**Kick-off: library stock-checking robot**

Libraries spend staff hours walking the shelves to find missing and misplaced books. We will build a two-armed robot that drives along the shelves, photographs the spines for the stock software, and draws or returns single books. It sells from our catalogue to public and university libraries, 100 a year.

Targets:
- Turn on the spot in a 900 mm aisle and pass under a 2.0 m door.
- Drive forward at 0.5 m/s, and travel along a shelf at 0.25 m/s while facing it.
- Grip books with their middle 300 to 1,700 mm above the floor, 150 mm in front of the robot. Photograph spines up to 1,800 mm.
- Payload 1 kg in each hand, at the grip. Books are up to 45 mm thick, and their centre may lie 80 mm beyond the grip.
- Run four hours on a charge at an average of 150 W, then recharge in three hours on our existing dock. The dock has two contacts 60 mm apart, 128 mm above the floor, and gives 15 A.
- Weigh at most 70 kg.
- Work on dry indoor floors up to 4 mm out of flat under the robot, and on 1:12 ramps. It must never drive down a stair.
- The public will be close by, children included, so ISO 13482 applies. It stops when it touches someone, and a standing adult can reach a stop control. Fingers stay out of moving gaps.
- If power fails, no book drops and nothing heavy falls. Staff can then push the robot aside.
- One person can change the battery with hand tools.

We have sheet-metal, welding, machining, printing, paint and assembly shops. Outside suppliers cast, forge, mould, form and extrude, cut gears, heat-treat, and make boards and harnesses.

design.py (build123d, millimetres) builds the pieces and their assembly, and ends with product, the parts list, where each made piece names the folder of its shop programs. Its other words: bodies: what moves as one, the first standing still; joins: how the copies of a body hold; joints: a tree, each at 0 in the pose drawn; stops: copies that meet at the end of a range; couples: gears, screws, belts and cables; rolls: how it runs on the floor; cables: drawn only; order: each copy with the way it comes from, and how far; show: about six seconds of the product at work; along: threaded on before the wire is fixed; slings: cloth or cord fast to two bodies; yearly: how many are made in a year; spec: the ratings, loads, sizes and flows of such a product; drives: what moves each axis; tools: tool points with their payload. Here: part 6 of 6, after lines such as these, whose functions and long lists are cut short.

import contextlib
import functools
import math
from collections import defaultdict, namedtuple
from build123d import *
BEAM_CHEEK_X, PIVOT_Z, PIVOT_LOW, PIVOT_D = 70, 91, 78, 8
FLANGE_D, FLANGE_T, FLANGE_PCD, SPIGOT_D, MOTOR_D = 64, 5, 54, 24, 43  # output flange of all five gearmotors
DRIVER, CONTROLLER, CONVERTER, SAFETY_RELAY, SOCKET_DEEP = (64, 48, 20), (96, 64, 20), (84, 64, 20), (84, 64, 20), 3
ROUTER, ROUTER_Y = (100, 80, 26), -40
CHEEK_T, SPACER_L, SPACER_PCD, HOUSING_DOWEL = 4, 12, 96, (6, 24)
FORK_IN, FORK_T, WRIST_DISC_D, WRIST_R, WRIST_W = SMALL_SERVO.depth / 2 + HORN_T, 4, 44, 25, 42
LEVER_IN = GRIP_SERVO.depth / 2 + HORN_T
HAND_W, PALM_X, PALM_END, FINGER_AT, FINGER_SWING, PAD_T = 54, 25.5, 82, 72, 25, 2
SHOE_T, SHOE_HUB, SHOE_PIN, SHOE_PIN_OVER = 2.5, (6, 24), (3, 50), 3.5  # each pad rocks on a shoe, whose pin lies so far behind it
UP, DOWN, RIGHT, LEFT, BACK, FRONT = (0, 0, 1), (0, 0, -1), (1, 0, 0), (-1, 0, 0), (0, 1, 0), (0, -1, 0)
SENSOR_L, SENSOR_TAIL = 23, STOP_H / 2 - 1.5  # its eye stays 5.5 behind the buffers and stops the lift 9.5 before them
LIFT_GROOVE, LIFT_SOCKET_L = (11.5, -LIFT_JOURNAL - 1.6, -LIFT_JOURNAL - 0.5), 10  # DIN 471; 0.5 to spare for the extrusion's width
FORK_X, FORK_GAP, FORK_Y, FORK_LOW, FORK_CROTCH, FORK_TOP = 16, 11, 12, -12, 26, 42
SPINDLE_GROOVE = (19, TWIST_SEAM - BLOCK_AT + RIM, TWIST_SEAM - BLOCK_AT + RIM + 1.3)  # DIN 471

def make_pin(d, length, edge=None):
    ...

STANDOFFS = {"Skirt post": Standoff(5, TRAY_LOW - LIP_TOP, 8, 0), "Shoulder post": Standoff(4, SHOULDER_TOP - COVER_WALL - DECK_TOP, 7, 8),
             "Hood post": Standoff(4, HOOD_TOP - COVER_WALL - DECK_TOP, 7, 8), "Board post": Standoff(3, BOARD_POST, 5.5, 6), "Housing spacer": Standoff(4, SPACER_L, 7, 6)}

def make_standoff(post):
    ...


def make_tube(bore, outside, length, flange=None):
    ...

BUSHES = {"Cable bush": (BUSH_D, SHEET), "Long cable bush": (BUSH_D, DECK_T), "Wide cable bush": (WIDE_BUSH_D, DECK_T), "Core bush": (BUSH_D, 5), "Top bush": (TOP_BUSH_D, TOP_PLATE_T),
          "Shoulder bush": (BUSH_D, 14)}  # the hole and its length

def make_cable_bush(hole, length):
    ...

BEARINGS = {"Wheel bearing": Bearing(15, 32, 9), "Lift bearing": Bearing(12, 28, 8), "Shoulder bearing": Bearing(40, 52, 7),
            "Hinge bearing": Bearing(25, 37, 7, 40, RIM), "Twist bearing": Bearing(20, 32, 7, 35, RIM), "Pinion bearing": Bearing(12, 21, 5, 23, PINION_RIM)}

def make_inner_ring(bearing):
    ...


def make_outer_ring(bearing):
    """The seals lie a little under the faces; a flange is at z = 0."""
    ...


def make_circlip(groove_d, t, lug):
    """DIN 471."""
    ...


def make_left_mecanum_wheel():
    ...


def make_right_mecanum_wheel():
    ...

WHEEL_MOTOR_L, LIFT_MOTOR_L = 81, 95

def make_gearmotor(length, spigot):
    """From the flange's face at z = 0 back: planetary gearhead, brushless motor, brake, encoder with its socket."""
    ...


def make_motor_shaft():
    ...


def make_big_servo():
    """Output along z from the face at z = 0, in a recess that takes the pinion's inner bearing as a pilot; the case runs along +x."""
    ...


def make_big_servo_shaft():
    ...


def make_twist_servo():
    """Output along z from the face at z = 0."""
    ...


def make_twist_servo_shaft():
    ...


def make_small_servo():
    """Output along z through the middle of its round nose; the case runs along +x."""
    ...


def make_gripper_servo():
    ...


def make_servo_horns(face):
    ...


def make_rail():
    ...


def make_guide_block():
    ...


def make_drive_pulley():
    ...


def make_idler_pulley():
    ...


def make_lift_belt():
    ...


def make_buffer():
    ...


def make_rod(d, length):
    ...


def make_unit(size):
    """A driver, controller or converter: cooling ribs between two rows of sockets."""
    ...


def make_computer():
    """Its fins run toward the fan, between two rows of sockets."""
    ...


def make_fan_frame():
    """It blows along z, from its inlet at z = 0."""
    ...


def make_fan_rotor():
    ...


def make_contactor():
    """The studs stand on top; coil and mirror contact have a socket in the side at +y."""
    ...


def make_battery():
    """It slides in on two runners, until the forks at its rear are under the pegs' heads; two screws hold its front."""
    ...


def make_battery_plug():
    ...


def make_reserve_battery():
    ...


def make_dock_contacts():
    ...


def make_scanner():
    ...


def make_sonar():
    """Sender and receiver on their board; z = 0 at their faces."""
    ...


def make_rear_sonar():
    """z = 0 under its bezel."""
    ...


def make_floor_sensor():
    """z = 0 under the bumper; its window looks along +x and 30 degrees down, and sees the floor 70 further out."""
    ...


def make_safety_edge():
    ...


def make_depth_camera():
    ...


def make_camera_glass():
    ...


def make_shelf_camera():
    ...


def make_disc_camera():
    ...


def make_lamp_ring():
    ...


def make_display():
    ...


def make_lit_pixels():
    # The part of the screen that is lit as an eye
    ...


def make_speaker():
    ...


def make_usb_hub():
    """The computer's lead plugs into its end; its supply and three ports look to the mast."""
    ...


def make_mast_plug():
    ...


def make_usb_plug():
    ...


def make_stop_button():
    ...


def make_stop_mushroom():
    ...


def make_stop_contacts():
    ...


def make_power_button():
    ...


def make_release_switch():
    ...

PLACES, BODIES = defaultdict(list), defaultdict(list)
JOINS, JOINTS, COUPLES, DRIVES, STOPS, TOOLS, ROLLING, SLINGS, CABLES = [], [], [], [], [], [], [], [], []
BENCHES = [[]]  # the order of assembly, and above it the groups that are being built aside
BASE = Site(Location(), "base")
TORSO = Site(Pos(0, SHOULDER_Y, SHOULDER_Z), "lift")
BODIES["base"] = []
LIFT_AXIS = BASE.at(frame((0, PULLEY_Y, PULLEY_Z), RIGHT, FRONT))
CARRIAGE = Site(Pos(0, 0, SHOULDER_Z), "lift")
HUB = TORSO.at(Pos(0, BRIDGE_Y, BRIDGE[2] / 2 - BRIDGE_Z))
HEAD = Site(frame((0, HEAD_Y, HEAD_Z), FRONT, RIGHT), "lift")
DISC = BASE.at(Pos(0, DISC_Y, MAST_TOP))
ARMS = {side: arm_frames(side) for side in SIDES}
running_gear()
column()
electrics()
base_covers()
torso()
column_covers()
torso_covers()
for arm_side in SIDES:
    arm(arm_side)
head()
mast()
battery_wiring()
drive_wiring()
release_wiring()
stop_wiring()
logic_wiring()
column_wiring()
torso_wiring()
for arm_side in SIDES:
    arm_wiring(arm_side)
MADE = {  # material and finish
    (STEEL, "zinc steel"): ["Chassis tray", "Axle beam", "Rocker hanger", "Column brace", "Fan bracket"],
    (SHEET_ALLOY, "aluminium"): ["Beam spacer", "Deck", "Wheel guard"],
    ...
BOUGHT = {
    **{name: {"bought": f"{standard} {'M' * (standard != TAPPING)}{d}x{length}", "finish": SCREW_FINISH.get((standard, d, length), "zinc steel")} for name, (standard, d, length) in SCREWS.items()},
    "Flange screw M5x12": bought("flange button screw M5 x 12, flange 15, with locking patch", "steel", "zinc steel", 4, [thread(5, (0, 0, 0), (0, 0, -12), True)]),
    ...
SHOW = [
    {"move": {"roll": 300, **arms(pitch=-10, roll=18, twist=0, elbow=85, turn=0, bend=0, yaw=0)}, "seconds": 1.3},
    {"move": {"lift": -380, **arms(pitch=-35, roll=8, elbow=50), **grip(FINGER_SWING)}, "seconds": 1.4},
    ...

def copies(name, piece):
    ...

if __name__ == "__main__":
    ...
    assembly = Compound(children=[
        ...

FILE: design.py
        *copies("Idler pin", make_pin(8, 2 * FORK_X)),  # Idler pin
        *copies("Flange dowel", make_pin(4, 10)),  # Flange dowel
        *copies("Housing dowel", make_pin(*HOUSING_DOWEL)),  # Housing dowel
        *copies("Bracket dowel", make_pin(3, 8)),  # Bracket dowel
        *copies("Finger pin", make_pin(4, HAND_W + 1)),  # Finger pin
        *copies("Shoe pin", make_pin(*SHOE_PIN)),  # Shoe pin
        *copies("Rocker bush", make_tube(PIVOT_D + 0.04, 12, 8, (16, 2))),  # Rocker bush
        *copies("Cable bush", make_cable_bush(*BUSHES["Cable bush"])),  # Cable bush
        *copies("Long cable bush", make_cable_bush(*BUSHES["Long cable bush"])),  # Long cable bush
        *copies("Wide cable bush", make_cable_bush(*BUSHES["Wide cable bush"])),  # Wide cable bush
        *copies("Core bush", make_cable_bush(*BUSHES["Core bush"])),  # Core bush
        *copies("Top bush", make_cable_bush(*BUSHES["Top bush"])),  # Top bush
        *copies("Shoulder bush", make_cable_bush(*BUSHES["Shoulder bush"])),  # Shoulder bush
        *copies("Housing spacer", make_standoff(STANDOFFS["Housing spacer"])),  # Housing spacer
        *copies("Skirt post", make_standoff(STANDOFFS["Skirt post"])),  # Skirt post
        *copies("Shoulder post", make_standoff(STANDOFFS["Shoulder post"])),  # Shoulder post
        *copies("Hood post", make_standoff(STANDOFFS["Hood post"])),  # Hood post
        *copies("Board post", make_standoff(STANDOFFS["Board post"])),  # Board post
        *copies("Lift circlip", make_circlip(LIFT_GROOVE[0], 1, 3.3)),  # Lift circlip
        *copies("Spindle circlip", make_circlip(SPINDLE_GROOVE[0], 1.2, 4)),  # Spindle circlip
        *copies("Wheel bearing outer ring", make_outer_ring(BEARINGS["Wheel bearing"])),  # Wheel bearing outer ring
        *copies("Wheel bearing inner ring", make_inner_ring(BEARINGS["Wheel bearing"])),  # Wheel bearing inner ring
        *copies("Lift bearing outer ring", make_outer_ring(BEARINGS["Lift bearing"])),  # Lift bearing outer ring
        *copies("Lift bearing inner ring", make_inner_ring(BEARINGS["Lift bearing"])),  # Lift bearing inner ring
        *copies("Shoulder bearing outer ring", make_outer_ring(BEARINGS["Shoulder bearing"])),  # Shoulder bearing outer ring
        *copies("Shoulder bearing inner ring", make_inner_ring(BEARINGS["Shoulder bearing"])),  # Shoulder bearing inner ring
        *copies("Hinge bearing outer ring", make_outer_ring(BEARINGS["Hinge bearing"])),  # Hinge bearing outer ring
        *copies("Hinge bearing inner ring", make_inner_ring(BEARINGS["Hinge bearing"])),  # Hinge bearing inner ring
        *copies("Twist bearing outer ring", make_outer_ring(BEARINGS["Twist bearing"])),  # Twist bearing outer ring
        *copies("Twist bearing inner ring", make_inner_ring(BEARINGS["Twist bearing"])),  # Twist bearing inner ring
        *copies("Pinion bearing outer ring", make_outer_ring(BEARINGS["Pinion bearing"])),  # Pinion bearing outer ring
        *copies("Pinion bearing inner ring", make_inner_ring(BEARINGS["Pinion bearing"])),  # Pinion bearing inner ring
        *copies("Left mecanum wheel", make_left_mecanum_wheel()),  # Left mecanum wheel
        *copies("Right mecanum wheel", make_right_mecanum_wheel()),  # Right mecanum wheel
        *copies("Wheel motor", make_gearmotor(WHEEL_MOTOR_L, BEARINGS["Wheel bearing"].outside)),  # Wheel motor
        *copies("Wheel motor shaft", make_motor_shaft()),  # Wheel motor shaft
        *copies("Lift motor", make_gearmotor(LIFT_MOTOR_L, SPIGOT_D)),  # Lift motor
        *copies("Lift motor shaft", make_motor_shaft()),  # Lift motor shaft
        *copies("Big servo", make_big_servo()),  # Big servo
        *copies("Big servo shaft", make_big_servo_shaft()),  # Big servo shaft
        *copies("Arm twist servo", make_twist_servo()),  # Arm twist servo
        *copies("Arm twist servo shaft", make_twist_servo_shaft()),  # Arm twist servo shaft
        *copies("Forearm twist servo", make_twist_servo()),  # Forearm twist servo
        *copies("Forearm twist servo shaft", make_twist_servo_shaft()),  # Forearm twist servo shaft
        *copies("Small servo", make_small_servo()),  # Small servo
        *copies("Servo horns", make_servo_horns(FORK_IN)),  # Servo horns
        *copies("Gripper servo", make_gripper_servo()),  # Gripper servo
        *copies("Gripper servo horns", make_servo_horns(LEVER_IN)),  # Gripper servo horns
        *copies("Lift rail", make_rail()),  # Lift rail
        *copies("Guide block", make_guide_block()),  # Guide block
        *copies("Drive pulley", make_drive_pulley()),  # Drive pulley
        *copies("Idler pulley", make_idler_pulley()),  # Idler pulley
        *copies("Lift belt", make_lift_belt()),  # Lift belt
        *copies("Buffer", make_buffer()),  # Buffer
        *copies("Limit sensor", make_rod(8, SENSOR_L)),  # Limit sensor
        *copies("Battery", make_battery()),  # Battery
        *copies("Battery plug", make_battery_plug()),  # Battery plug
        *copies("Reserve battery", make_reserve_battery()),  # Reserve battery
        *copies("Contactor", make_contactor()),  # Contactor
        *copies("Safety relay", make_unit(SAFETY_RELAY)),  # Safety relay
        *copies("Fan frame", make_fan_frame()),  # Fan frame
        *copies("Fan rotor", make_fan_rotor()),  # Fan rotor
        *copies("Motor driver", make_unit(DRIVER)),  # Motor driver
        *copies("Motion controller", make_unit(CONTROLLER)),  # Motion controller
        *copies("Logic converter", make_unit(CONVERTER)),  # Logic converter
        *copies("Computer", make_computer()),  # Computer
        *copies("Router", make_unit(ROUTER)),  # Router
        *copies("Dock contacts", make_dock_contacts()),  # Dock contacts
        *copies("Laser scanner", make_scanner()),  # Laser scanner
        *copies("Sonar", make_sonar()),  # Sonar
        *copies("Rear sonar", make_rear_sonar()),  # Rear sonar
        *copies("Safety edge", make_safety_edge()),  # Safety edge
        *copies("Floor sensor", make_floor_sensor()),  # Floor sensor
        *copies("Depth camera", make_depth_camera()),  # Depth camera
        *copies("Camera glass", make_camera_glass()),  # Camera glass
        *copies("Shelf camera", make_shelf_camera()),  # Shelf camera
        *copies("Disc camera", make_disc_camera()),  # Disc camera
        *copies("Lamp ring", make_lamp_ring()),  # Lamp ring
        *copies("Display", make_display()),  # Display
        *copies("Lit pixels", make_lit_pixels()),  # Lit pixels
        *copies("Speaker", make_speaker()),  # Speaker
        *copies("Microphone", make_rod(6, 2.7)),  # Microphone
        *copies("USB hub", make_usb_hub()),  # USB hub
        *copies("USB plug", make_usb_plug()),  # USB plug
        *copies("Mast plug", make_mast_plug()),  # Mast plug
        *copies("Stop button", make_stop_button()),  # Stop button
        *copies("Stop mushroom", make_stop_mushroom()),  # Stop mushroom
        *copies("Stop button nut", make_tube(22, 29, 6)),  # Stop button nut
        *copies("Stop contacts", make_stop_contacts()),  # Stop contacts
        *copies("Power button", make_power_button()),  # Power button
        *copies("Power button nut", make_tube(16, 21, 3)),  # Power button nut
        *copies("Reset button", make_power_button()),  # Reset button
        *copies("Reset button nut", make_tube(16, 21, 3)),  # Reset button nut
        *copies("Release switch", make_release_switch()),  # Release switch
        *copies("Release switch nut", make_tube(16, 21, 3)),  # Release switch nut
    ])

product = {
    "name": "Library stock-checking robot",
    "yearly": 100,
    "pieces": {**{name: {"folder": name.lower().replace(" ", "_"), "material": material, "finish": finish} for (material, finish), names in MADE.items() for name in names}, **BOUGHT},
    "bodies": dict(BODIES), "joins": JOINS, "joints": JOINTS, "couples": COUPLES, "stops": STOPS, "drives": DRIVES, "tools": TOOLS, "slings": SLINGS, "order": BENCHES[0], "show": SHOW,
    # Rails
    #   battery  25.6 V 80 A    battery (own 80 A fuse and protection) -> keyed plug -> 10 mm2 -> power board studs J1 (plus) and J2 (ground). The dock's 15 A come in at J3
    #                           on 2.5 mm2, through a 20 A fuse and an ideal diode that loses 0.7 W
    #   system   25.6 V 16 A    relay K1, held by the power button (J4) -> safety relay (J5, 2 A fuse) and logic
    #   drive    25.6 V 56 A    stud J13 -> 10 mm2 -> two 100 A DC contactors in series -> stud J6. That is all 21 drives at peak; at their ratings they take 26 A
    #   release  25.6 V 1 A     battery, ahead of K1 and the contactors -> 2 A fuse -> J14 -> release switch -> J15 -> lift driver -> two cores of the CAN leads -> each driver's release input
    #                           The reserve battery (J16) feeds J14 too, each source through its own diode, and charges from the battery through a diode and 22 ohm
    #   logic    12 V 10 A      system rail -> 7.5 A fuse, J12 -> logic converter -> computer (and through it controller, router, scanner and fan), hub board and the mast's USB hub.
    #                           It stays on through a stop
    #   5 V      2 A each       hub board U1 for chest camera and head; USB hub for the mast, each load on its own port; computer for the base camera; controller for sonars and floor sensors
    # Stop: both stop buttons, in series on two channels, and the bumper's safety edge -> safety relay. Two of its contacts cut the arms' supply at once, with no program in between;
    #   an arm's servos then short their windings, and it sinks slowly and can be pushed aside. Its signal output makes the controller ramp wheels and lift down, and their spring brakes
    #   close; after 1 s both contactors open. It resets only by the reset button, and only if both mirror contacts have closed. Its third contact, as monitored as the others, then charges
    #   the drive rail through a 0.75 A fuse and 4.7 ohm (J5), 0.2 s before the contactors close
    # Release: held to one side, the switch on the column's cap opens the four wheel brakes, and held to the other the lift's, whose shorted motor lets the torso down slowly. It works with
    #   the robot stopped or switched off; the robot shuts down with a tenth of its charge left for this. Only the lift's driver has the shorting jumper, so that released wheels roll freely
    # Motors, 3.3 A at their rating and 8 A at peak, each with its encoder and spring brake in one cable from its own 10 A driver, which has the brake output
    #   right wheels J7, left wheels J11    16 A at peak, 20 A fuse each, two single cores of 2.5 mm2 to the rear driver, and 2 x 2.5 mm2 on to the front one
    #   lift J10                            8 A at peak, 10 A fuse, 2 x 1 mm2
    #   CAN, a twisted pair with 120 ohm at each end: right rear - right front - controller - lift - left front - left rear
    # Servos, each with its own driver and absolute encoder; an arm takes 5 A at its ratings and 8 A with all eight at peak
    #   right arm J8, left arm J9    10 A fuse each, two single cores of 1 mm2, the plus through the safety relay, up its side's cable chain -> shoulder pitch, where the hub board's
    #                                RS-485 joins (J5 left, J6 right) -> 2 x 0.75 mm2 and a twisted pair -> roll -> arm twist -> elbow -> forearm twist -> wrist pitch -> wrist yaw -> gripper
    # Sensors
    #   both lift limit switches, the three front sonars on one chain, the four rear ones on another, and the floor sensors of each end on two more -> controller -> computer.
    #     A floor sensor that sees a step down stops the base by the drivers' quick stop, at 0.25 g; all other stops are ramped at 0.1 g
    #   laser scanner, base camera and router -> computer
    #   shelf camera, disc camera and lamp ring -> USB hub -> white lead -> computer; the hub's 12 V climb inside the column's core
    #   chest camera (J3), display with speaker and microphone (J4) -> hub board J2 -> right cable chain -> computer; the board's 12 V (J1) come up the left chain
    # Fan: it draws 35 m3/h from the open underside over the computer's fins and out through the rear vents, so that 45 W warm the air by 4 K
    "cables": CABLES,
    "rolls": {"along": list(FRONT), "wheels": ROLLING},  # it also goes sideways and turns on the spot
    # It stands on a slope of 14 degrees as drawn, and of 10 with the torso up and a loaded arm held out; unless the torso is down and the arms are in, the controller holds it to 0.3 m/s, as it does sideways and backward
    "spec": {"grams": 61000, "size": [None, 580, 1800], "volts": 25.6, "watts": 150, "run_hours": 4},
}
